# Modular snake robot with pitch and yaw joints and passive wheels

**Need**
- Our robotics laboratory studies snake gaits and maps rooms with them. It needs an untethered robot that its own staff can build, open and repair.
- Two robots a year.

**What it must do**
- Have 14 modules, each able to pitch and yaw, and a head. Our gait software expects this.
- Glide on a smooth floor at 0.2 m/s for 45 minutes.
- Turn each joint at least 80° either way for three-dimensional gaits. With wheels fitted, pitch at least 45° down.
- Raise the camera 250 mm above the floor and hold it there.
- Withstand 8.3 N m for a moment at the pitch and yaw joints next to the head.
- Compute and store maps (1 TB) on board.

**Limits**
- Length straight: 5.2 m at most.
- Passes straight through an opening 150 mm square.
- Mass: 18 kg at most, for two people to carry.
- Indoors, dry, 10 to 35 °C.

**Must fit**
- Stereo camera, 42 x 42 x 23 mm, two M3 threads 20 mm apart in its back; allow 0.1 kg.
- 22.2 V supply. Our chargers give 25.2 V, 1 A through a 5.5 x 2.1 mm plug. Charging must not require opening the robot.
- Operator's laptop, by wireless network.

**Safety**
- A latching emergency stop on the robot, to ISO 13850, that cuts every drive. A lost radio link must do the same.

**Cost and making**
- Aim: €20,000 a robot for parts.
- Built by a small prototype workshop. There is no budget for moulds, and one technician assembles with hand tools.

The designer's answer:

## What the floor and the lifted head ask

The floor carries the body, so the joints work mainly against wheel grip and the raised head.

- **Raised head.** The last pitch joint lifts one link (about 0.65 kg) and the head (0.40 kg, plus 0.04 kg of camera allowance). Held level, that is 9.81 × (0.65 × 0.10 + 0.40 × 0.25 + 0.04 × 0.30) = 1.7 N m.
- **Two more links raised.** The same sum gives about 7 N m, for a moment only; a nearly empty pack's 6.2 N m can't hold them, which takes the stronger servo named below.
- **Gliding.** A 50° wave lasting 6 s asks 50 × 2π / 6 = 52°/s. I estimate 2.4 N m RMS at the busiest yaw joint, still to be tested.
- **Wheels.** Fifteen pairs share about 15 kg, or 10 N a pair. On uneven contact I allow one wheel 30 N down and 30 N sideways.

## Four choices that set the layout

| Question | Chosen | Rejected, and why |
|---|---|---|
| Two axes in a module | Two single joints, a quarter turn apart | Both axes through one point: two servos cannot share that point without a gimbal and extra gearing |
| Drive | Bought servo, straight on the joint | Motor with outside belt or gears: 28 more transmissions to make and set |
| Joint support | Fork held on both sides | One-sided arm: 8.3 N m of tilt on at most 12 mm of shaft seat gives 690 N; over about 43 mm it gives 190 N |
| Supply | One pack in each module | One central pack: in the middle, 14 × 2.5 A = 35 A at stall through the joint on each side; a module's own pack gives 5 A |

The servo is a 24 V bus type of 62 x 34 x 47 mm, rated 2.8 N m, with 8.3 N m peak and 220°/s. The raised head uses 62% of the rating. The yaw servos' torque limit is set to 2.8 N m for gliding, so that they do not fight the wheels' sideways grip.

## Fitting a link into 160 mm

A total of 5.2 m over 28 links and a head leaves about 178 mm between axes. The battery, 62 mm long, lies behind the servo, whose case reaches 47 mm back from its axis. With fork mouth, room for leads, bulkhead, play and end wall this adds up to 160 mm.

The diameter comes from the stack over the battery. The cell board lies 23 mm from the centre line, and its switch lever ends at 49.6 mm. A bulb 105 mm across leaves the lever 1.3 mm under the rim of its opening, so the floor cannot throw it when the robot rolls. The charging socket is in the same opening.

Each link is two copies of one shell, turned half a turn about the centre line. One shape thus serves 56 times in a robot.

## Carrying torque through nylon

Nylon creeps under a screw head. At the powered joints, ears and necks therefore sit on shoulder screws that are drawn down on metal, and the shoulder drives like a pin. At 8.3 N m on a 10.5 mm radius, eight screws carry 99 N each if they share evenly, or 5.7 MPa on 3.48 x 5 mm of nylon. Pitch ears have four such screws and see 11 MPa, because the wheel leg takes the other holes.

The reamed holes are 3.6 mm, so that a whole ring of screws goes in. The 0.12 mm of room costs about 0.3° each way at the ear and 0.2° at the neck.

The horn is steel, because 8.3 N m puts 2.3 kN on its small serration. The idler opposite carries no drive torque; it is aluminium, on a 6 x 12 x 4 mm ball bearing.

## Wheels that hang below the bulb

The legs bolt to the ears of the pitch joints, whose faces stand upright beside the body. One more pair stands at the front of the head. The wheels are 35 mm in diameter, 56.5 mm below the axis, and leave 21.5 mm under the bulb.

The price is pitch range: at about 55° downward the feet meet the bulb behind. The travel is set to 54°. A boss on the foot lands before the wheel does, which spares the wheel bearings if a limp joint folds. With the legs off, the full 90° is free.

## Leads, bus and stop

Power and RS-485 run from the cell board to the pitch servo and on to the yaw servo. No battery's plus joins another's. Each lead is tied down on both sides of a joint with at least 120 mm free; the swing takes 105 mm. All ways are open to the seam, so leads are laid in, not threaded.

A separate wire pair runs to a latching button in the tail fork and holds two stop transistors in each module on. They are in series, because a single one that shorts would leave its module live. The head feeds the pair only while the computer runs and hears the radio. A fifteenth pack, in the last link, feeds the head alone, so the computer stays on after a stop.

Before every start a small controller on each module's cell board opens the two transistors in turn, and the voltage behind them must fall each time. It can open them, never close them. Then the computer waits until a press of the button breaks the loop, because a short between the pair's two wires would bypass the button.

## Making two a year

| Piece | Material | Process | What it asks of the shape |
|---|---|---|---|
| Link shells, head halves, stop holder | PA12 | Powder printing; ear and neck holes reamed | 2.5 mm basic wall, rounded recess lips, 0.3 mm play |
| Horn | Steel C45 | Turned, drilled, tapped, broached | Relief behind the serration |
| Idler | Aluminium 6061-T6 | Turned, drilled, tapped | Bearing seat open to one side |
| Wheel leg | Aluminium 6061-T6 | Laser-cut plate, milled both sides | Flat ear face, through bearing seat |
| Wheel | Aluminium 7075-T6 | Turned | Disc and axle on one axis |
| Battery pad | Foam | Laser cut | Flat outline |
| Boards | FR4 | Etched and populated | Four screw holes |

With 112 shells a year and no mould budget, printing suits the sculpted shapes best. Servos, bearings, packs, plugs, computer, drive, camera, switches and button are bought.

## Building from the tail

1. Fit horn and idler to each servo. Build boards, packs, legs and stop button aside.
2. Screw one shell, with its board if it has one, to the joint behind.
3. Lay in leads, servo and padded battery.
4. Close the second shell and tighten ear, bulb and neck screws.
5. Plug in the servo from outside, tie the outgoing lead to the neck, and fit the legs.
6. Build the lower head, screw it to the last joint, connect it, close the lid, and fit the front legs.

To reach a battery, the technician removes any leg on that side, cuts the neck's cable tie, and takes off one shell.

## Check against the brief

| Target | Verdict |
|---|---|
| 14 pitching and yawing modules, head | Met |
| 0.2 m/s | To be tested; estimate 0.25 m/s |
| 45 minutes | To be tested. Drives: (2.4 + 0.5) / 8.3 × 2.5 A = 0.9 A from 1 Ah; the head also draws 0.9 A. About an hour |
| 80° each way; 45° down on wheels | Met: 90°; 54° |
| Camera held at 250 mm | Met by calculation: with the head tilted 45°, 57 + 297 × sin 45° = 267 mm to the camera's centre; it then looks 45° upward |
| 8.3 N m near the head | Strength to be tested: play in the holes may let one screw take all 790 N at first, or 45 MPa, so the sharing must be worked out, and the servo is at its peak rating. Holding is missed: on a nearly empty pack, at 6 × 3.0 = 18 V, the motor holds only about 8.3 × 18 / 24 = 6.2 N m, then gives way. It takes a servo of at least 8.3 × 24 / 18 = 11.1 N m at 24 V, perhaps larger and dearer; or may the joint yield if nothing breaks? The buyer must say |
| On-board computing, 1 TB | Storage met: 1 TB drive. Whether the 8 GB computer keeps up with mapping is to be tested |
| 5.2 m | Met: 4.67 m |
| 150 mm opening | Met: 105 wide, 126.5 mm high |
| 18 kg | To be weighed; estimates 14.5 to 15.4 kg. Servos and packs take 8.6 kg |
| Indoors, 10 to 35 °C | To be tested for heat; joints and shells are unsealed |
| Camera, 22.2 V, charging unopened, wireless | Met by two M3 screws 20 mm apart, 6S packs and WLAN. Charging is open: the opening takes plugs less than 12 mm across; the buyer must say whether theirs are, or it must grow |
| Emergency stop, ISO 13850; lost radio | Not yet met, and to be tested: the pitch servos go limp, so a stop drops a raised head. The button latches and opens positively. If one of a module's two stop transistors shorts, the other still cuts the module, and the test before the next start finds the short. A short between the pair's two wires bypasses the button; the press before the next start finds it, and until then only the head can cut the drives. A short from the return wire to a servo's plus in the same bundle defeats button and head alike, and one from the outgoing wire defeats the head, and with it the radio stop: each wire needs a grounded screen, which isn't in the model yet. The standard also wants yellow behind the button, where the holder is lilac, and at least PL c, still to be worked out |
| €20,000 | Not costed; prices are needed before servos are ordered. Served by one repeated shell, no moulds, and bought servos without outside gearing |

There are no brakes, so a stop drops a raised head, about 1 kg with its link, on any hand below. The pitch servos must short their motor windings when the supply is cut, so that the head sinks; how fast has to be tested, also with two more links raised, and it may take another make of servo.

Remaining weaknesses:

- Fifteen packs need fifteen charging connections.
- Screw play adds up along the chain.
- The leg screws clamp nylon ears, which can creep, so they need retightening; how often has to be found before release.
- The stop button stands 1.6 mm behind the tail ears, so backing into a wall can press it and drop a raised head. It must sit deeper in the fork.

The model below still has servos that go limp. I release it only when that, the stop wiring, the button's place and the colour behind it are put right, PL c is shown and the leg screws' retightening interval is found; the model also still has the servo with 8.3 N m peak at 24 V, and the answer on 8.3 N m is needed before servos are ordered.

design.py (build123d, millimetres) builds the pieces and their assembly, and ends with product, the parts list, where each made piece names the folder of its shop programs. Its other words: bodies: what moves as one, the first standing still; joins: how the copies of a body hold; joints: a tree, each at 0 in the pose drawn; cables: drawn only; order: each copy with the way it comes from, and how far; show: about six seconds of the product at work; yearly: how many are made in a year; spec: the ratings, loads, sizes and flows of such a product; drives: what moves each axis; tools: tool points with their payload; tolerances: datums, sizes and fits that matter, by piece. Part 1 of 2:

FILE: design.py
"""Modular snake robot: 14 modules, each with a pitch and a yaw servo and a pair of free wheels, and a head."""

import math
from collections import defaultdict

from build123d import *


# Chain. In a link's frame x runs from its fork to its servo, z is the fork's axis and y the servo's.
MODULES = 14
LINK = 160
SWING = 90  # each way from straight
SWING_ON_WHEELS = 54  # pitching down, the legs' feet land on the bulb behind them at 55; with the legs off, the pitch joints have all of SWING
WAVE, WAVE_MODULES, WAVE_PHASE = 50, 7, 49  # serpentine gait: yaw amplitude, modules to a wave, phase
TAIL_HEADING = -32.5
HUMP, HEAD_LIFT, HEAD_LOOK = 14, 45, 40

# Servo, about its output axis
SERVO_RATED, SERVO_PEAK, SERVO_SPEED = 2.8, 8.3, 220  # N m and degrees a second at 24 V, a charged pack; rated is a third of stall
SERVO_L, SERVO_W, SERVO_T, SERVO_NOSE, SERVO_EDGE = 62, 47, 34, 15, 1
CASE_SCREW_X, CASE_SPARE_X, CASE_SCREW_Z, CASE_TAP_DEPTH = (-44, -16), 8.5, 14, 6
SOCKET_X, SOCKET_Y, SOCKET_L, SOCKET_W, SOCKET_DEPTH = -15.5, 4.5, 13, 6, 5.5
PLUG_H, PLUG_KEY, PLUG_PLAY = 12, 1, 0.1  # the plugs that fill the sockets; the lead leaves the back of the hood
LATCH_W, LATCH_T, LATCH_ROOT, BARB, BARB_L, BARB_Z = 3.4, 0.8, 2, 0.5, 1.5, 3  # every plug has such a latch
SHAFT_D, SHAFT_IN = 10, 12  # its shoulder is the horn's seat
SPLINE_D, SPLINE_ROOT, SPLINE_TEETH, SPLINE_L, SPLINE_LEAD = 7.6, 6.8, 15, 5, 0.6  # 15-tooth servo spline
SPLINE_GRIP, RELIEF_D, RELIEF_L = 0.01, 7.8, 1.5  # the horn is tight by this on each side; the relief takes the broach's chips
CENTRE_M, CENTRE_TAP_DEPTH = 4, 8

# Horn and idler
DISC_D, DISC_T, DISC_GAP, DISC_EDGE = 27, 4.7, 0.3, 0.3
PILOT_D, PILOT_H = 9.8, 5  # centres the ear by its reamed hole
BOLT_CIRCLE, BOLTS, BOLT_M, BOLT_HOLE, BOLT_SINK = 21, 8, 2.5, 2.7, 5.4
# Ears and necks sit on shoulder screws. The shoulder is drawn down on metal, so that no nylon creeps under the head, and it drives
# as a pin does: at stall it presses the nylon with 6 MPa, 11 where only four hold an ear. The reamed hole is one size up, so that
# a whole ring of screws goes in although its pitch scatters by 0.09; that leaves an ear 0.3 degrees each way at most
FIT_HOLE, SHOULDER_SIZE, SHOULDER_PLAY = 3.6, 3.5, 0.02
SHOULDER_D, EAR_SHOULDER, SHOULDER_THREAD, SHOULDER_HEAD = SHOULDER_SIZE - SHOULDER_PLAY, 5, 4, (5, 2)
HORN_HOLE, IDLER_HOLE = 4.5, 8
IDLER_BEARING, IDLER_SEAT, STUB_D = (6, 12, 4), 11.99, 5.99  # MR126ZZ, pressed into an N7 seat and then slid onto the servo's stub

# Link shell. Rows: x, half width, half height, fullness at the top, fullness at the side (2 is round).
LINK_ROWS = [
    (-18, 38.5, 37, 3.2, 2), (-5, 38.5, 37, 3.2, 2), (8, 38.5, 37, 3.2, 2), (20, 38.5, 37, 3.1, 2),
    (32, 39, 37.8, 2.8, 2), (43, 41.3, 40.7, 2.4, 2), (54, 46, 46, 2, 2), (65, 50.4, 50.4, 2, 2),
    (75, 52.4, 52.4, 2, 2), (84, 52.2, 52.2, 2, 2), (94, 50, 50, 2, 2), (101, 47.5, 47.5, 2, 2),
    (105.8, 45.2, 45.2, 2, 2), (109.2, 42.2, 42.2, 2, 2), (111.3, 38, 38, 2, 2), (112.5, 33, 33, 2, 2),
]
WALL, EAR_WALL, LEAD_IN = 2.5, 1, 0.5
FAR = 70  # reaches past every shell
BULB_END = LINK_ROWS[-1][0]
EAR_D, EAR_HOLE, EAR_OUT, EAR_RUN_OUT = 30, 10, 36, 5.5
EAR_IN = SERVO_W / 2 + DISC_GAP + DISC_T
EAR_SEAT = EAR_IN + EAR_SHOULDER
MOUTH_X, MOUTH_Z = 34.5, 32
FORK_EDGE = [(7, 17.5), (14, 23.5), (24, 31.5), (38, 42)]  # seen along the fork's axis, from the ear outward
NECK_END, NECK_W, NECK_CROWN, NECK_SHOULDER, NECK_EDGE = 148, 52, 28, 18.5, 3
NECK_GAP, CHANNEL_W = 14, 37
FLANGE_SHOULDER = (NECK_W - SERVO_W) / 2  # the shoulders seat on the servo and the heads centre it; the flanges stand PRINT_PLAY off it
NOTCH_X, NOTCH_W = 124, 38
PORT_X, PORT_D, PORT_RIM = 80, 23, 49.8  # the rim's chamfer starts at this height
TIE_X, TIE_Y, TIE_SEAT, TIE_RECESS, TIE_BOSS = 69.5, 40.5, 17.5, 10, 14
TIE_HOLE, NUT_POCKET, NUT_DEPTH = 3.4, 5.8, 2.5  # M3 screw and locknut
LIP_ROUND = 0.4  # a screw's recess leaves the skin at a slant; rounded, its lip is as thick as the thinnest wall that sinters
SPIGOT_D, SPIGOT_H, PRINT_PLAY = 7, 2, 0.3  # the play is on each side

# Battery and cell board
BATTERY_L, BATTERY_W, BATTERY_T, BATTERY_EDGE, BATTERY_PLAY = 62, 42, 32, 2, 0.8
BATTERY_X = BULB_END - WALL - BATTERY_PLAY - BATTERY_L / 2
PAD_L, PAD_W, PAD_CORNER = BATTERY_L - 1, BATTERY_W - 4, 3
PAD_T, PAD_SQUEEZED, CRADLE_L, RIB = 4, 2.7, 5, 2
BULKHEAD_X = BATTERY_X - BATTERY_L / 2 - BATTERY_PLAY - RIB
BOARD_T, BOARD_HOLE, BOARD_CORNER, BOARD_BOSS, BOARD_PILOT, BOARD_PILOT_DEPTH = 1.6, 2.4, 3, 5.5, 1.7, 7
CELL_BOARD, CELL_HOLES, CELL_BOARD_AT = (44, 64), (36, 34), (75, 0, 23)
BAY_Y = 28  # sockets, plugs and leads lie in the bays on both sides of the battery, and face the seam
CELL_SOCKETS = {"battery": (2, 15.5, BAY_Y, 0), "in": (5, -11.3, BAY_Y, 180),  # poles, x, y, turn
                "out": (6, 9.5, -BAY_Y, 180), "supply": (3, -13, -BAY_Y, 0)}
SWITCH_AT, JACK_AT = (PORT_X - CELL_BOARD_AT[0], -6), (PORT_X - CELL_BOARD_AT[0], 5.5)
SWITCH, SWITCH_BUSH, SWITCH_LEVER, SWITCH_THROW = (12.7, 6.9, 10.4), (6.1, 7), (2.9, 7.5), 12  # a short lever: it clears the floor when the bulb rolls
JACK, JACK_NOSE, JACK_BORE, JACK_PIN = (11, 14), (8, 6), (5.6, 10), 2  # 5.5 x 2.1; a plug's 30 mm grip stands 23 out of the bulb
SWITCH_PINS, JACK_PINS, PIN_HOLE = [(-4.7, 0), (0, 0)], [(0, 2.5), (0, -2.5)], 1.8  # their solder pins
TRANSISTOR, TRANSISTORS_AT = (5, 6, 1), [(-9, -5), (-9, 5)]  # the two that stop a module; smaller parts of the boards are left out

# Board sockets and their plugs, Molex Micro-Fit 3.0, 43650 and 43645
POLE_PITCH, HEADER_END, HEADER_FRONT, HEADER_BACK, HEADER_H = 3, 3.3, 1.9, 2.5, 9.9
NOSE_T, NOSE_L, GRIP_END, GRIP_T, MATED_H, CATCH = 2.6, 6.3, 1.9, 4.2, 17.6, (1.4, 1.4, 3.4)
POLES = {2: "Two pole", 3: "Three pole", 5: "Five pole", 6: "Six pole"}

# Cable ways. Every one is open to the seam, so that the leads are laid in and never threaded.
LEAD_NOTCH, LEAD_SLOT = (8, 8, 2), 14  # in the bulkhead, and in the bulb's end wall
ANCHOR, ANCHOR_Y, ANCHOR_Z, TUNNEL = (3.2, 4, 7), 12, 4, (1.6, 3.2)  # where a lead is tied down in the fork
EYE_X, EYE_Y, EYE_Z = 143, 21.7, 20.6  # and where it is tied down on the neck before it
BAND_W, BAND_T, BAND_HEAD = 2.5, 1, (4, 3, 4)  # cable tie

# Stop button, in the tail's fork, where the ears shield it when the robot rolls
HOLDER_X, HOLDER_T, HOLDER_W, HOLDER_EDGE, PANEL_T, PANEL_HOLE, PANEL_RECESS = 3.4, 8, 28, 2, 3, 16.2, 24
STOP_M, STOP_THREAD, STOP_BODY, STOP_TAB = 16, 8, (14.5, 21), (0.5, 2.8, 6)
STOP_COLLAR, STOP_CAP, STOP_NUT = (22, 9), (29, 11), (21, 3)
HOLDER_INSERT, HOLDER_INSERT_DEPTH = (3.5, 5), 6.5  # M2.5 heat-set insert

# Wheel station, about the pitch axis
LEG_L, LEG_T, LEG_HUB, LEG_FOOT, LEG_HOLE, STRAP_W, STRAP_T = 56.5, 4.5, 32, 14, 13, 29, 3.5
FOOT_BOSS, FOOT_OUT, FOOT_IN = 13, 6, 4  # when a limp joint folds, the inner boss lands on the bulb and the wheel stays 1 mm off
FOOT_T = FOOT_OUT + FOOT_IN  # it sets the wheel's end play, so both its faces are milled
WHEEL_BEARING, FLANGE_D, FLANGE_T, FOOT_SEAT = (4, 8, 3), 9.2, 0.6, 7.99  # MF84 in an N7 seat, shut in by collar and clip
WHEEL_D, WHEEL_T, WHEEL_GAP = 35, 4, 1
TYRE, RIM_D = 2.5, 32.5  # the round rim is a ring of rubber for sideways grip
AXLE_D, COLLAR_D, AXLE_END, SHIM_T, END_PLAY = 3.99, 5.2, 1, 0.3, 0.1  # collar and shim touch the inner rings only
CLIP_GROOVE, CLIP_D, CLIP_T, CLIP_PLAY = 3.2, 7, 0.6, 0.05  # DIN 6799 3.2
CLIP_SEAT = FOOT_T + FLANGE_T + SHIM_T + END_PLAY + CLIP_T + CLIP_PLAY  # from the foot's outer face to the flank that holds the clip
STACK_BAND = 0.05  # each way, on the foot's width and on that flank's place
HEIGHT = LEG_L + WHEEL_D / 2

# Head
HEAD_ROWS = [
    (-18, 37, 37.5, 3.2, 2), (0, 38.5, 37, 3.2, 2), (18, 41, 37.8, 3.1, 2), (38, 45.3, 43, 2.5, 2),
    (59, 48.4, 47.9, 2.1, 2), (80, 49.3, 49.3, 2, 2), (101, 47.9, 48.4, 2, 2.1), (122, 43, 45.3, 2, 2.5),
    (142, 37.8, 41, 2, 3.1), (160, 37, 38.5, 2, 3.2), (178, 37.5, 37, 2, 3.2),
]
HEAD_MOUTH_X = 40.5  # deeper than a link's: it blunts the inner side of the fork's edge, which would run out to nothing
JAW_X, JAW_END, JAW_W = 98, 165, 64  # the front fork's opening, seen from above
JAW_EDGE = [(153, 17.5), (146, 23.5), (136, 49)]  # its edge, seen from the side, from the ear back
DOWEL_X, DOWEL_Y, DOWEL_D, DOWEL_BOSS = 72, 43, 4, 9
HEAD_TIE_X, HEAD_TIE_Y, HEAD_TIE_SEAT, HEAD_TIE_RECESS, HEAD_TIE_BOSS = 102, 37, 6, 6.5, 10  # two screws from below
INSERT_D, INSERT_L, INSERT_HOLE_DEPTH = 4, 6, 7.5  # M3 heat-set insert
COMPUTER, COMPUTER_HOLES, COMPUTER_AT = (85, 56), (58, 49), (86, 0, -27)  # about its holes
COMPUTER_OVERHANG, DRIVE, DRIVE_T, DRIVE_RISE = 3.5, (30, 22), 0.8, 2  # M.2 2230
CHIP_X, SINK, PORT, USB = -8, (26, 34, 12), (18, 15, 14), (9, 3.5, 6)  # on the computer
FAN, FAN_RING = (25, 25, 7), (23, 11)  # on its heat sink
CAMERA, CAMERA_X, CAMERA_HOLES, CAMERA_WALL, CAMERA_TAB, LENS_BASE = (23, 42, 42), 126, 20, 4, 14, 18
HEAD_BOARD, HEAD_HOLES, HEAD_BOARD_AT = (44, 72), (36, 64), (72, 0, 8)  # on four posts of the bottom half
HEAD_SOCKETS = {"in": (5, -3, 24, 0), "supply": (3, -7, -1, 0), "power": (2, 18, -8, 90), "signal": (6, 18, 13, 90)}  # poles, x, y, turn
COMPUTER_SOCKETS = {name: (HEAD_SOCKETS[name][0], 17, *HEAD_SOCKETS[name][2:]) for name in ("power", "signal")}
BAND_HOLE, BAND_HOLE_X, USB_AT = 3, ANCHOR[1] + BAND_T / 2 - HEAD_BOARD[0] / 2, (8, -24)  # the lead is tied to the board's rear edge

LEAD_D, BATTERY_LEAD_D, STRAND, LEAD_BEND, LOOP_R = 1.6, 2.2, 0.9, 8, 27.5  # silicone leads; strands lie STRAND off a bundle's middle
BUNDLE = 2 * STRAND + LEAD_D
UP = (Align.CENTER, Align.CENTER, Align.MIN)
DOWN = (Align.CENTER, Align.CENTER, Align.MAX)
BEHIND = (Align.MAX, Align.CENTER, Align.CENTER)
LOW_EDGE = (Align.CENTER, Align.MIN)
FLIP = Rot(180, 0, 0)


def half_section(x, width, height, top, side, drop=0):
    """The upper half of a shell's outline across x; it reaches `drop` below the split."""
    points = []
    for k in range(17):
        cos, sin = math.cos(k * math.pi / 16), math.sin(k * math.pi / 16)
        power = top * sin**2 + side * cos**2
        radius = (abs(cos / width) ** power + abs(sin / (height + drop)) ** power) ** (-1 / power)
        points.append((radius * cos, radius * sin - drop))
    with BuildSketch(Plane.YZ.offset(x)) as section:
        with BuildLine():
            Spline(*points, tangents=[(0, 1), (0, -1)], tangent_scalars=(1, 1))
            Line(points[-1], points[0])
        make_face()
    return section.sketch


def outside(rows):
    return [half_section(*row) for row in rows]


def inside(rows):
    """The same sections, one wall further in; the wall is thicker where it flattens into an ear."""
    sections = []
    for k, (x, width, height, top, side) in enumerate(rows):
        before, after = rows[max(k - 1, 0)], rows[min(k + 1, len(rows) - 1)]
        slope = math.atan2(after[2] - before[2], after[0] - before[0])
        wall = WALL * math.cos(slope)
        width, height = width - wall - EAR_WALL * (side - 2), height - wall - EAR_WALL * (top - 2)
        sections.append(half_section(x + WALL * math.sin(slope), width, height, top, side, drop=1))
    return sections


def spline_section(play=0):
    """The serration of the servo's output shaft."""
    corners = []
    for k in range(2 * SPLINE_TEETH):
        radius = (SPLINE_ROOT if k % 2 else SPLINE_D) / 2 + play
        corners.append((radius * math.cos(k * math.pi / SPLINE_TEETH), radius * math.sin(k * math.pi / SPLINE_TEETH)))
    return corners


def fork_mouth(depth=MOUTH_X):
    """What is cut away behind and beside an ear, to let the neck before it swing."""
    with BuildPart() as mouth:
        with BuildSketch(Plane.XZ):
            Ellipse(depth, MOUTH_Z)
            Rectangle(2 * FORK_EDGE[-1][0], 2 * FAR, mode=Mode.INTERSECT)
        extrude(amount=FAR, both=True)
        with Locations((0, 0, EAR_IN)):
            Cylinder(EAR_D / 2, FAR, align=UP, mode=Mode.SUBTRACT)
        with BuildSketch(Plane.XY.offset(-1)):
            with BuildLine():
                ear = CenterArc((0, 0), EAR_D / 2, 90, 90)
                edge = Spline(ear @ 0, *FORK_EDGE, tangents=[(1, 0), (1, 0.75)])
                Polyline(edge @ 1, (FORK_EDGE[-1][0], FAR), (-FAR, FAR), (-FAR, 0), ear @ 1)
            make_face()
            mirror(about=Plane.XZ)
        extrude(amount=FAR)
    return mouth.part


def ear_holes(bolt_hole=FIT_HOLE):
    """Flat, pilot hole and the ring of counterbored holes of an ear whose axis is z."""
    with BuildPart() as holes:
        with BuildSketch(Plane.XZ):
            flat = LEG_HUB / 2 + PRINT_PLAY
            Polygon((-flat, EAR_OUT), (flat, EAR_OUT), (LEG_HUB, EAR_OUT + EAR_RUN_OUT), (-LEG_HUB, EAR_OUT + EAR_RUN_OUT), align=None)
        extrude(amount=LEG_HUB, both=True)
        with Locations((0, 0, EAR_IN)):
            Cylinder(EAR_HOLE / 2, EAR_OUT - EAR_IN, align=UP)
            Cone(EAR_HOLE / 2 + LEAD_IN, EAR_HOLE / 2, LEAD_IN, align=UP)
            with PolarLocations(BOLT_CIRCLE / 2, BOLTS):
                Cylinder(bolt_hole / 2, EAR_SHOULDER, align=UP)
        with Locations((0, 0, EAR_SEAT)), PolarLocations(BOLT_CIRCLE / 2, BOLTS):
            Cylinder(BOLT_SINK / 2, EAR_OUT - EAR_SEAT, align=UP)
    return holes.part


def recess_lips(shell, x, y, d):
    """The edges where the two screw recesses at x, +-y leave the skin."""
    return shell.edges().filter_by(GeomType.BSPLINE).filter_by(lambda edge: math.dist(((edge @ 0.5).X, abs((edge @ 0.5).Y)), (x, y)) < d / 2 + LIP_ROUND)


def board_bosses(at, holes):
    """Four bosses that rise from the top of a board to the shell, each with the pilot for its screw."""
    with BuildPart() as bosses:
        with Locations((at[0], at[1], at[2] + BOARD_T)), GridLocations(*holes, 2, 2):
            Cylinder(BOARD_BOSS / 2, FAR, align=UP)
            Cylinder(BOARD_PILOT / 2, BOARD_PILOT_DEPTH, align=UP, mode=Mode.SUBTRACT)
    return bosses.part


def anchor_at(y):
    """The place of a bridge on the fork's side of the bulkhead; the lead runs along its z."""
    return Pos(BULKHEAD_X, y, ANCHOR_Z) * Rot(90, 0, 0)


def eye_at(hand):
    """The place of a bridge in the rim of the neck's notch; the lead runs along its z."""
    return Location(Plane((EYE_X, hand * EYE_Y, EYE_Z), x_dir=(0, hand, 0), z_dir=(hand, 0, 0)))


def anchor():
    """A cable tie goes under this bridge and round the lead."""
    with BuildPart() as bridge:
        Box(*ANCHOR, align=BEHIND)
        Box(TUNNEL[0], ANCHOR[1], TUNNEL[1], align=BEHIND, mode=Mode.SUBTRACT)
    return bridge.part


def eye():
    """The tunnel that leaves the same bridge standing in a wall."""
    with BuildPart() as tunnel:
        Box(ANCHOR[0] + TUNNEL[0], ANCHOR[1] + 2 * TUNNEL[0], TUNNEL[1], align=BEHIND)
        add(anchor(), mode=Mode.SUBTRACT)
    return tunnel.part


def make_link_shell():
    """Half a link: ear, bulb and neck. Two of them, half a turn apart, close on each other."""
    # The seam lies in z = 0
    cradle_w, cradle_h = BATTERY_W + 2 * BATTERY_PLAY, BATTERY_T / 2 + PAD_SQUEEZED
    cradle_x = BULKHEAD_X + RIB
    with BuildPart() as cradle:
        with BuildSketch(Plane.YZ.offset(cradle_x)):
            Rectangle(2 * FAR, 2 * FAR)
            with GridLocations(2 * BAY_Y, 0, 2, 1):
                RectangleRounded(LEAD_NOTCH[0], 2 * LEAD_NOTCH[1], LEAD_NOTCH[2], mode=Mode.SUBTRACT)
        extrude(amount=-RIB)
        for start, length in ((cradle_x, CRADLE_L), (BULB_END - WALL - CRADLE_L, CRADLE_L + WALL)):
            with BuildSketch(Plane.YZ.offset(start)):
                Rectangle(cradle_w + 2 * RIB, 2 * (cradle_h + RIB))
                Rectangle(cradle_w, 2 * cradle_h, mode=Mode.SUBTRACT)
            extrude(amount=length)
        with Locations(anchor_at(ANCHOR_Y), anchor_at(-ANCHOR_Y)):
            add(anchor())

    with BuildPart() as room:
        loft(inside(LINK_ROWS))
        with Locations((0, 0, EAR_IN)):
            Cylinder(EAR_D / 2, FAR, align=UP, mode=Mode.SUBTRACT)
        with BuildSketch():
            with Locations((TIE_X, TIE_Y + TIE_BOSS), (TIE_X, -TIE_Y - TIE_BOSS)):
                SlotCenterToCenter(2 * TIE_BOSS, TIE_BOSS, rotation=90)
        extrude(amount=FAR, both=True, mode=Mode.SUBTRACT)
        add(cradle.part, mode=Mode.SUBTRACT)
        add(board_bosses(CELL_BOARD_AT, CELL_HOLES), mode=Mode.SUBTRACT)

    pocket_w, pocket_h = SERVO_W + 2 * PRINT_PLAY, SERVO_T / 2 + PRINT_PLAY
    with BuildPart() as neck:
        with BuildSketch(Plane.YZ.offset(BULB_END)) as arch:
            with BuildLine():
                crown = ThreePointArc((NECK_W / 2, NECK_SHOULDER), (0, NECK_CROWN), (-NECK_W / 2, NECK_SHOULDER))
                Polyline(crown @ 1, (-NECK_W / 2, NECK_GAP / 2), (NECK_W / 2, NECK_GAP / 2), crown @ 0)
            make_face()
            fillet(arch.vertices().group_by(Axis.Y)[-1], NECK_EDGE)
            Rectangle(pocket_w, pocket_h, align=LOW_EDGE, mode=Mode.SUBTRACT)
            chamfer(arch.vertices().group_by(Axis.Y)[0].sort_by(Axis.X)[1:3], LEAD_IN)
        extrude(amount=NECK_END - BULB_END)
        with BuildSketch():
            with Locations((NECK_END, 0)):
                Ellipse(NECK_END - NOTCH_X, NOTCH_W / 2)
        extrude(amount=FAR, mode=Mode.SUBTRACT)
        with Locations(*[Pos(LINK + x, 0, CASE_SCREW_Z) * Rot(90, 0, 0) for x in CASE_SCREW_X]):
            Cylinder(FIT_HOLE / 2, 2 * FAR, mode=Mode.SUBTRACT)
        with Locations(eye_at(1), eye_at(-1)):
            add(eye(), mode=Mode.SUBTRACT)

    with BuildPart() as shell:
        loft(outside(LINK_ROWS))
        add(room.part, mode=Mode.SUBTRACT)
        add(fork_mouth(), mode=Mode.SUBTRACT)
        add(ear_holes(), mode=Mode.SUBTRACT)
        add(neck.part)
        # Cable channel over the servo, from the notch into the bulb
        with BuildSketch(Plane.YZ.offset(BULB_END - WALL - 1)):
            with Locations((0, NECK_CROWN - crown.radius)):
                Circle(crown.radius - WALL)
            with Locations((0, cradle_h + RIB)):
                Rectangle(CHANNEL_W, FAR, align=LOW_EDGE, mode=Mode.INTERSECT)
        extrude(amount=WALL + 1, mode=Mode.SUBTRACT)
        with BuildSketch(Plane.YZ.offset(BULB_END)):  # the leads are laid in through here
            Rectangle(LEAD_SLOT, 2 * (cradle_h + RIB + 1))
        extrude(amount=-WALL - CRADLE_L, mode=Mode.SUBTRACT)
        with BuildSketch(Plane.YZ.offset(BULB_END)):
            with Locations((0, NECK_CROWN - crown.radius)):
                Circle(crown.radius - WALL)
            with Locations((0, pocket_h - 1)):
                Rectangle(CHANNEL_W, FAR, align=LOW_EDGE, mode=Mode.INTERSECT)
        extrude(amount=FAR, mode=Mode.SUBTRACT)
        # Opening to the switch and the charging socket
        with Locations((PORT_X, 0, EAR_OUT)):
            Cylinder(PORT_D / 2, FAR, align=UP, mode=Mode.SUBTRACT)
        with Locations((PORT_X, 0, PORT_RIM)):
            Cone(PORT_D / 2, PORT_D, PORT_D / 2, align=UP, mode=Mode.SUBTRACT)
        # Screw side: a seat for the head, a spigot. Nut side: a hexagon pocket, a socket for the other half's spigot.
        with Locations((TIE_X, -TIE_Y, 0)):
            Cylinder(SPIGOT_D / 2, SPIGOT_H - LEAD_IN, align=DOWN)
            with Locations((0, 0, LEAD_IN - SPIGOT_H)):
                Cone(SPIGOT_D / 2 - LEAD_IN, SPIGOT_D / 2, LEAD_IN, align=DOWN)
        with Locations((TIE_X, TIE_Y, 0)):
            Cylinder(SPIGOT_D / 2 + PRINT_PLAY, SPIGOT_H + 2 * PRINT_PLAY, align=UP, mode=Mode.SUBTRACT)
        with Locations((TIE_X, -TIE_Y, TIE_SEAT), (TIE_X, TIE_Y, TIE_SEAT + NUT_DEPTH)):
            Cylinder(TIE_RECESS / 2, FAR, align=UP, mode=Mode.SUBTRACT)
            Cylinder(TIE_HOLE / 2, FAR, mode=Mode.SUBTRACT)
        with BuildSketch(Plane.XY.offset(TIE_SEAT)):
            with Locations((TIE_X, TIE_Y)):
                RegularPolygon(NUT_POCKET / 2, 6, major_radius=False)
        extrude(amount=NUT_DEPTH, mode=Mode.SUBTRACT)
        fillet(recess_lips(shell, TIE_X, TIE_Y, TIE_RECESS), LIP_ROUND)
    return shell.part


def head_half(fittings=None, bar=None):
    """Half the head's spindle, with an ear behind and two half ears in front; `fittings` grow inward, `bar` crosses the front fork."""
    front = [Pos(LINK, 0, 0) * Rot(90 * side, 0, 0) for side in (1, -1)]
    with BuildPart() as room:
        loft(inside(HEAD_ROWS))
        with Locations(Location(), *front), Locations((0, 0, EAR_IN)):
            Cylinder(EAR_D / 2, FAR, align=UP, mode=Mode.SUBTRACT)
        with BuildSketch():
            with Locations((DOWEL_X, DOWEL_Y + DOWEL_BOSS), (DOWEL_X, -DOWEL_Y - DOWEL_BOSS)):
                SlotCenterToCenter(2 * DOWEL_BOSS, DOWEL_BOSS, rotation=90)
        extrude(amount=DOWEL_BOSS, both=True, mode=Mode.SUBTRACT)
        with BuildSketch():
            with Locations((HEAD_TIE_X, HEAD_TIE_Y + HEAD_TIE_BOSS), (HEAD_TIE_X, -HEAD_TIE_Y - HEAD_TIE_BOSS)):
                SlotCenterToCenter(2 * HEAD_TIE_BOSS, HEAD_TIE_BOSS, rotation=90)
        extrude(amount=FAR, both=True, mode=Mode.SUBTRACT)
        if fittings:
            add(fittings, mode=Mode.SUBTRACT)

    with BuildPart() as jaw:
        with BuildSketch():
            with Locations((JAW_END, 0)):
                Ellipse(JAW_END - JAW_X, JAW_W / 2)
        extrude(amount=FAR, both=True)
        with Locations(*front), Locations((0, 0, EAR_IN)):
            Cylinder(EAR_D / 2, FAR, align=UP, mode=Mode.SUBTRACT)
        with BuildSketch(Plane.XZ):
            with BuildLine():
                ear = CenterArc((LINK, 0), EAR_D / 2, -90, 180)
                edge = Spline(ear @ 1, *JAW_EDGE, tangents=[(-1, 0), (-0.2, 1)])
                Polyline(edge @ 1, (LINK + FAR, FAR), (LINK + FAR, -EAR_D / 2), ear @ 0)
            make_face()
        extrude(amount=FAR, both=True)
        if bar:
            add(bar, mode=Mode.SUBTRACT)

    with BuildPart() as shell:
        loft(outside(HEAD_ROWS))
        add(room.part, mode=Mode.SUBTRACT)
        add(fork_mouth(HEAD_MOUTH_X), mode=Mode.SUBTRACT)
        add(jaw.part, mode=Mode.SUBTRACT)
        add(ear_holes(), mode=Mode.SUBTRACT)
        with Locations(*front):
            add(ear_holes(BOLT_HOLE), mode=Mode.SUBTRACT)
        with Locations((DOWEL_X, -DOWEL_Y, 0)):
            Cone(DOWEL_D / 2 - PRINT_PLAY, DOWEL_D / 2, DOWEL_D, align=DOWN)
        with Locations((DOWEL_X, DOWEL_Y, 0)):
            Cylinder(DOWEL_D / 2 + PRINT_PLAY, DOWEL_D + 1, align=UP, mode=Mode.SUBTRACT)
    return shell.part


def make_head_top():
    """A plain lid: no lead is fast to it."""
    with BuildPart() as top:
        add(head_half())
        with Locations((HEAD_TIE_X, 0, 0)), GridLocations(0, 2 * HEAD_TIE_Y, 1, 2):
            Cylinder(INSERT_D / 2, INSERT_HOLE_DEPTH, align=UP, mode=Mode.SUBTRACT)
    return top.part


def make_head_bottom():
    """Carries the computer, the head board on posts above it, and the camera on a bar across the front fork. It is drawn open side down."""
    x, y, z = COMPUTER_AT
    post_x, _, post_h = HEAD_BOARD_AT
    with BuildPart() as bar:
        with Locations((CAMERA_X, 0, 0)):
            Box(CAMERA_WALL, 2 * FAR, 2 * CAMERA_TAB, align=BEHIND)
    with BuildPart() as fittings:
        with BuildSketch():
            with Locations((post_x, 0)):
                with GridLocations(*HEAD_HOLES, 2, 2):
                    Circle(BOARD_BOSS / 2)
                with GridLocations(HEAD_HOLES[0], HEAD_HOLES[1] + FAR, 2, 2):  # a web ties each post to the wall
                    Rectangle(RIB, FAR)
        extrude(amount=FAR, both=True)
        add([board_bosses((x, y, -z - BOARD_T), COMPUTER_HOLES), bar.part])
    with BuildPart() as bottom:
        add(head_half(fittings.part, bar.part))
        with Locations((post_x, 0, -post_h)), GridLocations(*HEAD_HOLES, 2, 2):
            Cylinder(BOARD_BOSS / 2, post_h, align=UP)
            Cylinder(BOARD_PILOT / 2, BOARD_PILOT_DEPTH, align=UP, mode=Mode.SUBTRACT)
        with BuildSketch(Plane.YZ.offset(CAMERA_X)):
            Rectangle(CAMERA[1], CAMERA_TAB)
        extrude(amount=-CAMERA_WALL)
        with Locations(Plane.YZ.offset(CAMERA_X)), GridLocations(CAMERA_HOLES, 0, 2, 1):
            Cylinder(TIE_HOLE / 2, CAMERA_WALL, align=DOWN, mode=Mode.SUBTRACT)
        with Locations((HEAD_TIE_X, 0, HEAD_TIE_SEAT)), GridLocations(0, 2 * HEAD_TIE_Y, 1, 2):
            Cylinder(HEAD_TIE_RECESS / 2, FAR, align=UP, mode=Mode.SUBTRACT)
            Cylinder(TIE_HOLE / 2, HEAD_TIE_SEAT, align=DOWN, mode=Mode.SUBTRACT)
        fillet(recess_lips(bottom, HEAD_TIE_X, HEAD_TIE_Y, HEAD_TIE_RECESS), LIP_ROUND)
    return bottom.part


def make_stop_holder():
    """A bar between the ears of the tail's fork, in that link's frame; two screws of each ear hold it."""
    with BuildPart() as holder:
        with BuildSketch():
            with Locations((HOLDER_X + HOLDER_T / 2, 0)):
                RectangleRounded(HOLDER_T, HOLDER_W, HOLDER_EDGE)
        extrude(amount=EAR_IN, both=True)
        chamfer(holder.edges().group_by(Axis.Z)[0] + holder.edges().group_by(Axis.Z)[-1], LEAD_IN)
        with Locations(Plane.YZ.offset(HOLDER_X + HOLDER_T)):
            CounterBoreHole(PANEL_HOLE / 2, PANEL_RECESS / 2, HOLDER_T - PANEL_T)
        with Locations(Pos(0, 0, EAR_IN), FLIP * Pos(0, 0, EAR_IN)), PolarLocations(BOLT_CIRCLE / 2, 2, -45, 180):
            Cylinder(HOLDER_INSERT[0] / 2, HOLDER_INSERT_DEPTH, align=DOWN, mode=Mode.SUBTRACT)
    return holder.part


def disc():
    """The blank of horn and idler: a disc with a pilot for the ear and a ring of M2.5 holes."""
    with BuildPart() as blank:
        Cylinder(DISC_D / 2, DISC_T, align=UP)
        chamfer(blank.edges().filter_by(GeomType.CIRCLE), DISC_EDGE)
        Cylinder(PILOT_D / 2, DISC_T + PILOT_H, align=UP)
        chamfer(blank.edges().sort_by(Axis.Z)[-1], DISC_EDGE)
        with PolarLocations(BOLT_CIRCLE / 2, BOLTS):
            Hole(BOLT_M / 2)
    return blank.part


def make_horn():
    with BuildPart() as horn:
        add(disc())
        with BuildSketch():
            Polygon(*spline_section(), align=None)
        extrude(amount=SPLINE_L, mode=Mode.SUBTRACT)
        Cone(SPLINE_ROOT / 2 + SPLINE_LEAD, SPLINE_ROOT / 2 - DISC_EDGE, SPLINE_LEAD + DISC_EDGE, align=UP, mode=Mode.SUBTRACT)
        with Locations((0, 0, SPLINE_L)):
            Cylinder(RELIEF_D / 2, RELIEF_L, align=UP, mode=Mode.SUBTRACT)
        Hole(HORN_HOLE / 2)
    return horn.part


def make_idler():
    with BuildPart() as idler:
        add(disc())
        Cylinder(IDLER_SEAT / 2, IDLER_BEARING[2], align=UP, mode=Mode.SUBTRACT)
        Cone(IDLER_SEAT / 2 + DISC_EDGE, IDLER_SEAT / 2, DISC_EDGE, align=UP, mode=Mode.SUBTRACT)
        Hole(IDLER_HOLE / 2)
    return idler.part


def make_wheel_leg():
    """Its flat face lies on the ear. Four screws hold it; the ear's other four are reached through it."""
    lean = math.asin((STRAP_W - LEG_FOOT) / 2 / LEG_L)
    top, foot = [(d / 2 * math.cos(lean), y - d / 2 * math.sin(lean)) for d, y in ((STRAP_W, 0), (LEG_FOOT, -LEG_L))]
    with BuildPart() as leg:
        with BuildSketch():
            with BuildLine():
                Polyline(foot, top, (-top[0], top[1]), (-foot[0], foot[1]))
                ThreePointArc((-foot[0], foot[1]), (0, -LEG_L - LEG_FOOT / 2), foot)
            make_face()
        extrude(amount=STRAP_T)
        Cylinder(LEG_HUB / 2, LEG_T, align=UP)
        with PolarLocations(BOLT_CIRCLE / 2, BOLTS // 2, 45):
            Hole(BOLT_HOLE / 2)
        with PolarLocations(BOLT_CIRCLE / 2, BOLTS // 2):
            Hole(BOLT_SINK / 2)
        Hole(LEG_HOLE / 2)
        with Locations((0, -LEG_L, -FOOT_IN)):
            Cylinder(FOOT_BOSS / 2, FOOT_T, align=UP)
            chamfer(leg.edges().sort_by(Axis.Z)[0], DISC_EDGE)
            Hole(FOOT_SEAT / 2)
            with Locations(Location(), Pos(0, 0, FOOT_T) * FLIP):
                Cone(FOOT_SEAT / 2 + DISC_EDGE, FOOT_SEAT / 2 - DISC_EDGE, 2 * DISC_EDGE, align=UP, mode=Mode.SUBTRACT)
    return leg.part


def make_wheel():
    """Disc and stub axle in one; z = 0 is the outer face of the leg's foot."""
    groove_top = -FOOT_T - FLANGE_T - SHIM_T - END_PLAY
    groove_w = CLIP_T + CLIP_PLAY
    with BuildPart() as wheel:
        with Locations((0, 0, WHEEL_GAP)):
            Cylinder(RIM_D / 2, WHEEL_T, align=UP)
            chamfer(wheel.edges().filter_by(GeomType.CIRCLE), DISC_EDGE)
            Cylinder(COLLAR_D / 2, WHEEL_GAP - FLANGE_T, align=DOWN)
            Cylinder(AXLE_D / 2, WHEEL_GAP - groove_top + groove_w + AXLE_END, align=DOWN)
        chamfer(wheel.edges().sort_by(Axis.Z)[0], DISC_EDGE)
        with Locations((0, 0, WHEEL_GAP + WHEEL_T / 2)):
            Torus((WHEEL_D - TYRE) / 2, TYRE / 2, mode=Mode.SUBTRACT)
        with BuildSketch(Plane.XY.offset(groove_top)):
            Circle(AXLE_D)
            Circle(CLIP_GROOVE / 2, mode=Mode.SUBTRACT)
        extrude(amount=-groove_w, mode=Mode.SUBTRACT)
    return wheel.part


def make_battery_pad():
    with BuildPart() as pad:
        with BuildSketch():
            RectangleRounded(PAD_L, PAD_W, PAD_CORNER)
        extrude(amount=PAD_T)
    return pad.part


def bare_board(size, holes):
    with BuildPart() as board:
        with BuildSketch():
            RectangleRounded(*size, BOARD_CORNER)
            with GridLocations(*holes, 2, 2):
                Circle(BOARD_HOLE / 2, mode=Mode.SUBTRACT)
        extrude(amount=BOARD_T)
    return board.part


def make_cell_board():
    with BuildPart() as board:
        add(bare_board(CELL_BOARD, CELL_HOLES))
        for at, pins in ((SWITCH_AT, SWITCH_PINS), (JACK_AT, JACK_PINS)):
            with Locations(at), Locations(*pins):
                Hole(PIN_HOLE / 2)
    return board.part


def make_head_board():
    with BuildPart() as board:
        add(bare_board(HEAD_BOARD, HEAD_HOLES))
        with Locations((BAND_HOLE_X, 0, 0)):
            Hole(BAND_HOLE / 2)
    return board.part


# Bought parts

CASE_TAPS = [(x, side, z) for x in (*CASE_SCREW_X, CASE_SPARE_X) for side in (1, -1) for z in (CASE_SCREW_Z, -CASE_SCREW_Z)]
STUB_END = SERVO_W / 2 + DISC_GAP + IDLER_BEARING[2]
SOCKETS = [Pos(SOCKET_X, SOCKET_Y, side * (SERVO_T / 2 - SOCKET_DEPTH)) * Rot(90 - 90 * side, 0, 0) for side in (1, -1)]


def plug_outline(play=0):
    with BuildSketch() as outline:
        Rectangle(SOCKET_L - play, SOCKET_W - PLUG_KEY - play)
        with Locations((0, (SOCKET_W - PLUG_KEY - play) / 2)):
            Rectangle(SOCKET_L / 2 - play, PLUG_KEY, align=LOW_EDGE)
    return outline.sketch


def socket_at(socket, below=False):
    """The place of a socket on a board, on top or underneath; its latch is toward -y."""
    _, x, y, turn = socket
    return (Pos(x, y, 0) * FLIP if below else Pos(x, y, BOARD_T)) * Rot(0, 0, turn)


def make_servo_case():
    """The output is toward -y, the idler's stub toward +y, and a bus socket lies in each broad side."""
    with BuildPart() as case:
        with Locations((SERVO_NOSE - SERVO_L / 2, 0, 0)):
            Box(SERVO_L, SERVO_W, SERVO_T)
        fillet(case.edges().filter_by(Axis.Y), SERVO_EDGE)
        with Locations(Plane.XZ.offset(SERVO_W / 2)):
            Cylinder(SHAFT_D / 2 + 0.03, SHAFT_IN, align=DOWN, mode=Mode.SUBTRACT)
        with Locations(Plane.ZX.offset(SERVO_W / 2)):
            Cylinder(IDLER_BEARING[0] / 2 + 0.6, DISC_GAP, align=UP)
            Cylinder(STUB_D / 2, STUB_END - SERVO_W / 2, align=UP)
        with Locations(Plane.ZX.offset(STUB_END)):
            Cylinder(CENTRE_M / 2, CENTRE_TAP_DEPTH, align=DOWN, mode=Mode.SUBTRACT)
        with Locations(*[Pos(x, side * SERVO_W / 2, z) * Rot(-90 * side, 0, 0) for x, side, z in CASE_TAPS]):
            Cylinder(BOLT_M / 2, CASE_TAP_DEPTH, align=DOWN, mode=Mode.SUBTRACT)
        for socket in SOCKETS:
            extrude(socket * plug_outline(), amount=SOCKET_DEPTH, mode=Mode.SUBTRACT)
            with Locations(socket * Pos(0, (SOCKET_W + PLUG_KEY) / 2, BARB_Z)):  # the window for the plug's barb
                Box(LATCH_W + PLUG_KEY, 2 * (BARB + PLUG_PLAY), BARB_L + PLUG_PLAY, align=DOWN, mode=Mode.SUBTRACT)
    return case.part


def make_servo_shaft():
    """z = 0 is the horn's underside."""
    with BuildPart() as shaft:
        Cylinder(SHAFT_D / 2, DISC_GAP + SHAFT_IN, align=DOWN)
        with BuildSketch():
            Polygon(*spline_section(SPLINE_GRIP), align=None)
        extrude(amount=SPLINE_L)
        with Locations((0, 0, SPLINE_L)):
            Hole(CENTRE_M / 2, CENTRE_TAP_DEPTH)
    return shaft.part


def make_bus_plug():
    """The latch is a tongue of the key. The hood stands out of the servo, for two fingers, and clamps the wires behind their crimps."""
    back, face, tip = (SOCKET_W + PLUG_KEY - PLUG_PLAY) / 2 - LATCH_T, (SOCKET_W + PLUG_KEY - PLUG_PLAY) / 2, BARB_Z - BARB_L
    with BuildPart() as plug:
        extrude(plug_outline(PLUG_PLAY), amount=PLUG_H)
        with Locations((0, face, 0)):
            Box(LATCH_W + PLUG_KEY, 2 * (LATCH_T + BARB + PLUG_PLAY), PLUG_H - LATCH_ROOT, align=UP, mode=Mode.SUBTRACT)
        with BuildSketch(Plane.YZ):
            Polygon((back, PLUG_H), (back, tip), (face, tip), (face + BARB, BARB_Z), (face, BARB_Z), (face, PLUG_H), align=None)
        extrude(amount=LATCH_W / 2, both=True)
    return plug.part


def make_socket(poles):
    """An upright header about the middle of its pins; the pins are left out."""
    span = POLE_PITCH * (poles - 1)
    with BuildPart() as socket:
        with BuildSketch():
            with Locations((0, -HEADER_FRONT)):
                Rectangle(span + 2 * HEADER_END, HEADER_FRONT + HEADER_BACK, align=LOW_EDGE)
        extrude(amount=HEADER_H)
        with Locations((0, 0, HEADER_H)):
            Box(span + NOSE_T + PLUG_PLAY, NOSE_T + PLUG_PLAY, NOSE_L, align=DOWN, mode=Mode.SUBTRACT)
        with BuildSketch(Plane.YZ):
            Polygon((-HEADER_FRONT, HEADER_H), (-HEADER_FRONT - CATCH[1], HEADER_H - CATCH[2]), (-HEADER_FRONT, HEADER_H - CATCH[2]), align=None)
        extrude(amount=CATCH[0] / 2, both=True)
    return socket.part


def make_plug(poles):
    """As it sits in its header, with the latch hooked under the catch."""
    span, root = POLE_PITCH * (poles - 1), MATED_H - LATCH_ROOT
    back, hook = -HEADER_FRONT - CATCH[1] - PLUG_PLAY, HEADER_H - CATCH[2]
    with BuildPart() as plug:
        with Locations((0, 0, HEADER_H)):
            Box(span + NOSE_T, NOSE_T, NOSE_L, align=DOWN)
            Box(span + 2 * GRIP_END, GRIP_T, MATED_H - HEADER_H, align=UP)
        with BuildSketch(Plane.YZ):
            Polygon((0, MATED_H), (back - LATCH_T, MATED_H), (back - LATCH_T, hook - BARB_L), (back, hook - BARB_L),
                    (back + PLUG_PLAY + BARB, hook), (back, hook), (back, root), (0, root), align=None)
        extrude(amount=LATCH_W / 2, both=True)
    return plug.part


def make_cell_switch():
    with BuildPart() as switch:
        Box(*SWITCH, align=UP)
        Cylinder(SWITCH_BUSH[0] / 2, SWITCH[2] + SWITCH_BUSH[1], align=UP)
        with Locations(Pos(0, 0, SWITCH[2] + SWITCH_BUSH[1] - 1) * Rot(0, SWITCH_THROW, 0)):
            Cylinder(SWITCH_LEVER[0] / 2, SWITCH_LEVER[1] + 1, align=UP)
    return switch.part


def make_charge_socket():
    with BuildPart() as jack:
        Cylinder(JACK[0] / 2, JACK[1], align=UP)
        Cylinder(JACK_NOSE[0] / 2, JACK[1] + JACK_NOSE[1], align=UP)
        with BuildSketch(Plane.XY.offset(JACK[1] + JACK_NOSE[1])):
            Circle(JACK_BORE[0] / 2)
            Circle(JACK_PIN / 2, mode=Mode.SUBTRACT)
        extrude(amount=-JACK_BORE[1], mode=Mode.SUBTRACT)
    return jack.part


def make_stop_transistor():
    with BuildPart() as transistor:
        Box(*TRANSISTOR, align=UP)
    return transistor.part


def make_stop_button():
    """z = 0 is the panel's face."""
    with BuildPart() as button:
        with Locations((0, 0, STOP_COLLAR[1])):
            Cylinder(STOP_CAP[0] / 2, STOP_CAP[1], align=UP)
        fillet(button.edges().sort_by(Axis.Z)[-1], STOP_CAP[1] / 2)
        Cylinder(STOP_COLLAR[0] / 2, STOP_COLLAR[1], align=UP)
        Cylinder(STOP_M / 2, STOP_THREAD, align=DOWN)
        Cylinder(STOP_BODY[0] / 2, STOP_BODY[1], align=DOWN)
        with Locations((0, 0, -STOP_BODY[1])), GridLocations(POLE_PITCH, 0, 2, 1):
            Box(*STOP_TAB, align=DOWN)
    return button.part


def make_washer(bore, diameter, thickness):
    with BuildPart() as washer:
        Cylinder(diameter / 2, thickness, align=UP)
        Hole(bore / 2)
    return washer.part


def make_battery():
    with BuildPart() as battery:
        Box(BATTERY_L, BATTERY_W, BATTERY_T)
        fillet(battery.edges().filter_by(Axis.X), BATTERY_EDGE)
    return battery.part


def make_computer():
    """About its four holes, underside at z = 0; ports toward -x, the drive's socket underneath."""
    length, width = COMPUTER
    front = COMPUTER_HOLES[0] / 2 + COMPUTER_OVERHANG
    with BuildPart() as computer:
        with BuildSketch():
            with Locations((front - length / 2, 0)):
                RectangleRounded(length, width, BOARD_CORNER)
            with GridLocations(*COMPUTER_HOLES, 2, 2):
                Circle(1.35, mode=Mode.SUBTRACT)
        extrude(amount=BOARD_T)
        with Locations((front - length + PORT[0] / 2, 0, BOARD_T)), GridLocations(0, PORT[1] + 3, 1, 3):  # USB and network sockets
            Box(*PORT, align=UP)
        with Locations((CHIP_X, 0, BOARD_T)):  # heat sink
            Box(SINK[0], SINK[1], 3, align=UP)
            with GridLocations(0, 4, 1, 9):
                Box(SINK[0], 1.2, SINK[2], align=UP)
        with Locations((CHIP_X, 0, BOARD_T + SINK[2])):  # fan
            Box(*FAN, align=UP)
            Cylinder(FAN_RING[0] / 2, FAN[2], align=UP, mode=Mode.SUBTRACT)
            Cylinder(FAN_RING[1] / 2, FAN[2], align=UP)
        for socket in COMPUTER_SOCKETS.values():  # keyed sockets for 5 V, and for the serial port and stop signals
            with Locations(socket_at(socket)):
                add(make_socket(socket[0]))
        with Locations((*USB_AT, BOARD_T)):  # the camera's USB socket
            Box(*USB, align=UP)
        with Locations((-DRIVE[0] / 2 - 1, 0, 0)):  # M.2 socket and its post
            Box(8, DRIVE[1], DRIVE_RISE + 2, align=DOWN)
        with Locations((0, 0, -DRIVE_RISE)):
            Box(*DRIVE, DRIVE_T, align=DOWN, mode=Mode.SUBTRACT)
        with Locations((DRIVE[0] / 2, 0, 0)):
            Cylinder(2.5, DRIVE_RISE, align=DOWN)
            Hole(1)
    return computer.part


def make_drive():
    with BuildPart() as drive:
        Box(*DRIVE, DRIVE_T, align=DOWN)
        with Locations((1, 0, -DRIVE_T)):
            Box(16, 18, 1.2, align=DOWN)
        with Locations((DRIVE[0] / 2, 0, 0)):
            Hole(1.2)
    return drive.part


def make_camera():
    """Its back is at x = 0."""
    with BuildPart() as camera:
        Box(*CAMERA, align=(Align.MIN, Align.CENTER, Align.CENTER))
        fillet(camera.edges().filter_by(Axis.X), 7)
        with Locations(Plane.YZ), GridLocations(CAMERA_HOLES, 0, 2, 1):
            Cylinder(1.5, 6, align=UP, mode=Mode.SUBTRACT)
        with Locations(Plane.YZ.offset(CAMERA[0])), GridLocations(LENS_BASE, 0, 2, 1):
            Cone(3, 5.5, 1.5, align=DOWN, mode=Mode.SUBTRACT)
    return camera.part


def make_screw(d, length, head_d, head_h, key, domed=False):
    with BuildPart() as screw:
        Cylinder(head_d / 2, head_h, align=UP)
        fillet(screw.edges().sort_by(Axis.Z)[-1], head_h * (0.75 if domed else 0.1))
        Cylinder(d / 2, length, align=DOWN)
        with BuildSketch(Plane.XY.offset(head_h)):
            RegularPolygon(key / 2, 6, major_radius=False)
        extrude(amount=-head_h / 2, mode=Mode.SUBTRACT)
    return screw.part


def make_shoulder_screw(shoulder):
    with BuildPart() as screw:
        add(make_screw(BOLT_M, shoulder + SHOULDER_THREAD, *SHOULDER_HEAD, 2))
        Cylinder(SHOULDER_D / 2, shoulder, align=DOWN)
    return screw.part


def make_locknut(d, flats, body, height):
    with BuildPart() as nut:
        with BuildSketch():
            RegularPolygon(flats / 2, 6, major_radius=False)
        extrude(amount=body)
        Cylinder(flats / 2 - 0.15, height, align=UP)
        Hole(d / 2)
    return nut.part


def make_insert(d, outside_d, length):
    with BuildPart() as insert:
        Cylinder(outside_d / 2, length, align=DOWN)
        Hole(d / 2)
    return insert.part


def make_cable_tie():
    """As drawn tight round an anchor's bridge and the lead on it; x = 0 is the floor of the tunnel."""
    inner = ANCHOR[0] - TUNNEL[0] + BUNDLE
    with BuildPart() as tie:
        with Locations((-TUNNEL[0] - inner / 2, 0, 0)):
            with Locations((0, (ANCHOR[1] + BAND_HEAD[1]) / 2 + BAND_T / 2, 0)):
                Box(*BAND_HEAD)
            Box(inner + 2 * BAND_T, ANCHOR[1] + 2 * BAND_T, BAND_W)
            Box(inner, ANCHOR[1], BAND_W, mode=Mode.SUBTRACT)
    return tie.part

def make_ring(bearing, outer, flanged=False):
    """One ring of a ball bearing, hanging from z = 0: the inner one with its row of balls as a bead, the outer one with its two sunk shields."""
    bore, outside_d, width = bearing
    race, shield, sunk, play = bore + 0.3 * (outside_d - bore), bore + 0.75 * (outside_d - bore), 0.15, 0.05 * outer
    with BuildPart() as ring:
        Cylinder((outside_d if outer else race) / 2, width, align=DOWN)
        if flanged:
            Cylinder(FLANGE_D / 2, FLANGE_T, align=DOWN)
        if outer:
            with Locations((0, 0, 0), (0, 0, -width)):
                Cylinder(shield / 2, 2 * sunk, mode=Mode.SUBTRACT)
        with Locations((0, 0, -width / 2)):
            Torus(race / 2 + 0.1, (race - bore) / 3 + play, mode=Mode.SUBTRACT if outer else Mode.ADD)
        Hole(race / 2 + play if outer else bore / 2)
    return ring.part


def make_tyre():
    with BuildPart() as tyre:
        Torus((WHEEL_D - TYRE) / 2, TYRE / 2)
    return tyre.part


def make_clip():
    with BuildPart() as clip:
        with BuildSketch():
            Circle(CLIP_D / 2)
            Circle(CLIP_GROOVE / 2, mode=Mode.SUBTRACT)
            Polygon((0, 0), (CLIP_D, -CLIP_D / 2), (CLIP_D, CLIP_D / 2), align=None, mode=Mode.SUBTRACT)
        extrude(amount=CLIP_T)
    return clip.part


# The chain, tail first. Even links have an upright fork and a pitch servo; odd ones lie a quarter turn on.

LINKS = 2 * MODULES
YAW = [round(-WAVE * math.sin(math.radians(360 * m / WAVE_MODULES + WAVE_PHASE)), 1) for m in range(1, MODULES + 1)]
BODIES = [f"link {k + 1}" for k in range(LINKS)] + ["head"]
CELLS = [*range(0, LINKS, 2), LINKS - 1]  # the links with a battery: one in each module, and the last link for the head
ROOT = MODULES  # the middle link stands still
FRAMES = [Pos(0, 0, HEIGHT) * Rot(0, 0, TAIL_HEADING)]
for yaw in YAW:
    FRAMES.append(FRAMES[-1] * Pos(LINK, 0, 0) * Rot(-90, 0, 0))
    FRAMES.append(FRAMES[-1] * Pos(LINK, 0, 0) * Rot(90, 0, 0) * Rot(0, 0, yaw))
BOLT_RING = [Rot(0, 0, 360 * k / BOLTS) * Pos(BOLT_CIRCLE / 2, 0, 0) for k in range(BOLTS)]

places, bodies = defaultdict(list), {BODIES[ROOT]: []}
joins, joints, drives, cables, order = [], [], [], [], []


def put(piece, body, place):
    """Places a copy on a body, and gives its name."""
    places[piece].append(place)
    name = f"{piece}-{len(places[piece])}"
    bodies.setdefault(body, []).append(name)
    return name


def point(frame, *xyz):
    return [round(v, 4) for v in (frame * Pos(*xyz)).position]


def way(frame, *xyz):
    return [round(v, 6) for v in ((frame * Pos(*xyz)).position - frame.position).normalized()]


def step(copies, frame=None, travel=20):
    """A step of the assembly; the copies come down the z axis of `frame`."""
    copies = [copies] if isinstance(copies, str) else copies
    return {"put": copies} if frame is None else {"put": copies, "from": way(frame, 0, 0, 1), "travel": travel}


def corners(size):
    return [Pos(x * size[0] / 2, y * size[1] / 2, 0) for x in (-1, 1) for y in (-1, 1)]


def servo(k):
    """The servo in link k's neck, with horn and idler, and the joint that it drives. It is built aside; the case's name is given back."""
    own, driven = BODIES[k], BODIES[k + 1]
    axis = FRAMES[k] * Pos(LINK, 0, 0)
    turned = FRAMES[k + 1] * (FLIP if k % 2 == 0 else Location())
    horn_at, idler_at = [turned * side * Pos(0, 0, EAR_IN - DISC_T) for side in (Location(), FLIP)]
    stub = idler_at * Pos(0, 0, IDLER_BEARING[2])
    case, shaft = put("Servo case", own, axis), put("Servo shaft", driven, horn_at)
    horn, idler = put("Horn", driven, horn_at), put("Idler", driven, idler_at)
    inner, outer = put("Idler bearing inner ring", own, stub), put("Idler bearing outer ring", driven, stub)
    joins.extend([[outer, idler, "press"], [horn, shaft, "press"]])

    name = f"{'yaw' if k % 2 else 'pitch'} {k // 2 + 1}"
    # Every joint has SWING each way. A pitch joint is listed with its wheel legs on, which cost it the last of its way down
    low, high = (-SWING - YAW[k // 2], SWING - YAW[k // 2]) if k % 2 else (-SWING, SWING_ON_WHEELS)
    on, moves, sense = (own, driven, 1) if k >= ROOT else (driven, own, -1)
    joints.append({"name": name, "type": "hinge", "on": on, "moves": moves, "at": point(axis, 0, 0, 0),
                   "axis": way(FRAMES[k + 1], 0, 0, sense), "range": [round(low, 1), round(high, 1)]})
    # The floor carries the weight. For gliding, the yaw servos' torque limit is set to the rated torque, so that they don't fight the wheels'
    # grip: at 0.25 m/s on a 6 s wave the busiest then gives 2.4 N m RMS, at 52 deg/s, where a pack at 22.2 V still gives 5.7.
    # A pitch servo holds 0.4 N m at rest, 0.5 RMS in the glide, and 1.8 with the head and one link raised, the most that it may hold
    # for long; two more links ask 7.3, which is for a moment only. Each servo switches itself off at 70 C.
    drives.append({"joint": name, "by": [case, shaft], "rated": SERVO_RATED, "peak": SERVO_PEAK, "speed": SERVO_SPEED, "brake": False})
    order.append({"group": f"idler {k + 1}", "steps": [step(idler), step([inner, outer], stub * FLIP)]})  # pressed by its outer ring
    order.append({"group": f"servo {k + 1}", "steps": [
        step([case, shaft]),
        step(horn, horn_at),
        step(put("Horn screw", driven, horn_at * Pos(0, 0, DISC_T + PILOT_H)), horn_at),
        step(f"@idler {k + 1}", stub),
        step(put("Idler screw", own, stub), stub),
    ]})
    return case


def ear_screws(k, half):
    """All eight holes of a yaw ear; every other one of a pitch ear, whose other four take the wheel leg."""
    ring = BOLT_RING[::2] if k % 2 else BOLT_RING
    return step([put("Ear screw", BODIES[k], half * Pos(0, 0, EAR_SEAT) * bolt) for bolt in ring], half)


def solder_on(piece, board, body, place):
    """A socket or switch that is soldered to a board: its name, and its step."""
    part = put(piece, body, place)
    joins.append([part, board, "solder"])
    return part, step(part, place)


def plug_in(piece, socket, body, place):
    plug = put(piece, body, place)
    joins.append([plug, socket, "snap"])
    return step(plug, place)


def sockets_on(board, body, deck, sockets, below=False):
    """Solders a board's sockets. Gives those steps, and a function that gives the step of a plug."""
    seats = {name: (POLES[socket[0]], deck * socket_at(socket, below)) for name, socket in sockets.items()}
    fitted = {name: solder_on(f"{poles} socket", board, body, seat) for name, (poles, seat) in seats.items()}
    return [steps for _, steps in fitted.values()], lambda name: plug_in(f"{seats[name][0]} plug", fitted[name][0], body, seats[name][1])


def tie_down(holder, body, place):
    """A cable tie that holds a lead to a bridge."""
    tie = put("Cable tie", body, place)
    joins.append([tie, holder, "tie"])
    return {"put": [tie], "in_place": "tied"}


def wheel_station(body, ear, number):
    """Leg, bearings and wheel, built aside and screwed to an ear; the foot points down the -y of `ear`."""
    leg_at = ear * Pos(0, 0, EAR_OUT)
    hub = leg_at * Pos(0, -LEG_L, FOOT_OUT)
    seats = [hub * Pos(0, 0, FLANGE_T), hub * Pos(0, 0, -FOOT_T - FLANGE_T) * FLIP]
    turning = f"wheel {number}"
    leg, wheel = put("Wheel leg", body, leg_at), put("Wheel", turning, hub)
    steps = [step(leg)]
    for seat in seats:
        inner, outer = put("Wheel bearing inner ring", turning, seat), put("Wheel bearing outer ring", body, seat)
        joins.append([outer, leg, "press"])
        steps.append(step([inner, outer], seat))
    shim, clip = put("Wheel shim", turning, seats[1] * Pos(0, 0, END_PLAY)), put("Wheel clip", turning, seats[1] * Pos(0, 0, SHIM_T + END_PLAY))
    steps += [step(wheel, hub), step(shim, seats[1]), step(clip, seats[1] * Rot(0, -90, 0), 10),
              step(put("Tyre", turning, hub * Pos(0, 0, WHEEL_GAP + WHEEL_T / 2)), hub)]
    joints.append({"name": turning, "type": "hinge", "on": body, "moves": turning, "at": point(hub, 0, 0, 0), "axis": way(hub, 0, 0, 1)})
    screws = [put("Leg screw", body, leg_at * Pos(0, 0, LEG_T) * bolt) for bolt in BOLT_RING[1::2]]
    order.extend([{"group": f"leg {number}", "steps": steps}, step(f"@leg {number}", hub), step(screws, hub, 30)])


def tray_side(k):
    """The half of link k that is screwed on first and takes everything inside: +1 is the one toward +z. The other is a plain lid."""
    return -1 if k % 2 else 1


def tray_frame(k):
    return FRAMES[k] * (FLIP if k % 2 else Location())


def cell_board(k, tray):
    """Builds link k's board, and screws it into the tray. Gives the function for its plugs."""
    body, deck = BODIES[k], tray_frame(k) * Pos(CELL_BOARD_AT)
    board = put("Cell board", body, deck)
    steps, plug = sockets_on(board, body, deck, CELL_SOCKETS, below=True)
    steps += [solder_on(piece, board, body, deck * Pos(*at, BOARD_T))[1] for piece, at in (("Cell switch", SWITCH_AT), ("Charge socket", JACK_AT))]
    if k % 2 == 0:  # the last link's board feeds the head, which stays on
        steps += [solder_on("Stop transistor", board, body, deck * Pos(*at, BOARD_T))[1] for at in TRANSISTORS_AT]
    screws = [put("Board screw", body, deck * FLIP * hole) for hole in corners(CELL_HOLES)]
    order.append({"group": f"board {k + 1}", "steps": [step(board), *steps]})
    order.append({"group": f"tray {k + 1}", "steps": [step(tray), step(f"@board {k + 1}", deck * FLIP, 60), step(screws, deck * FLIP, 60)]})
    return plug
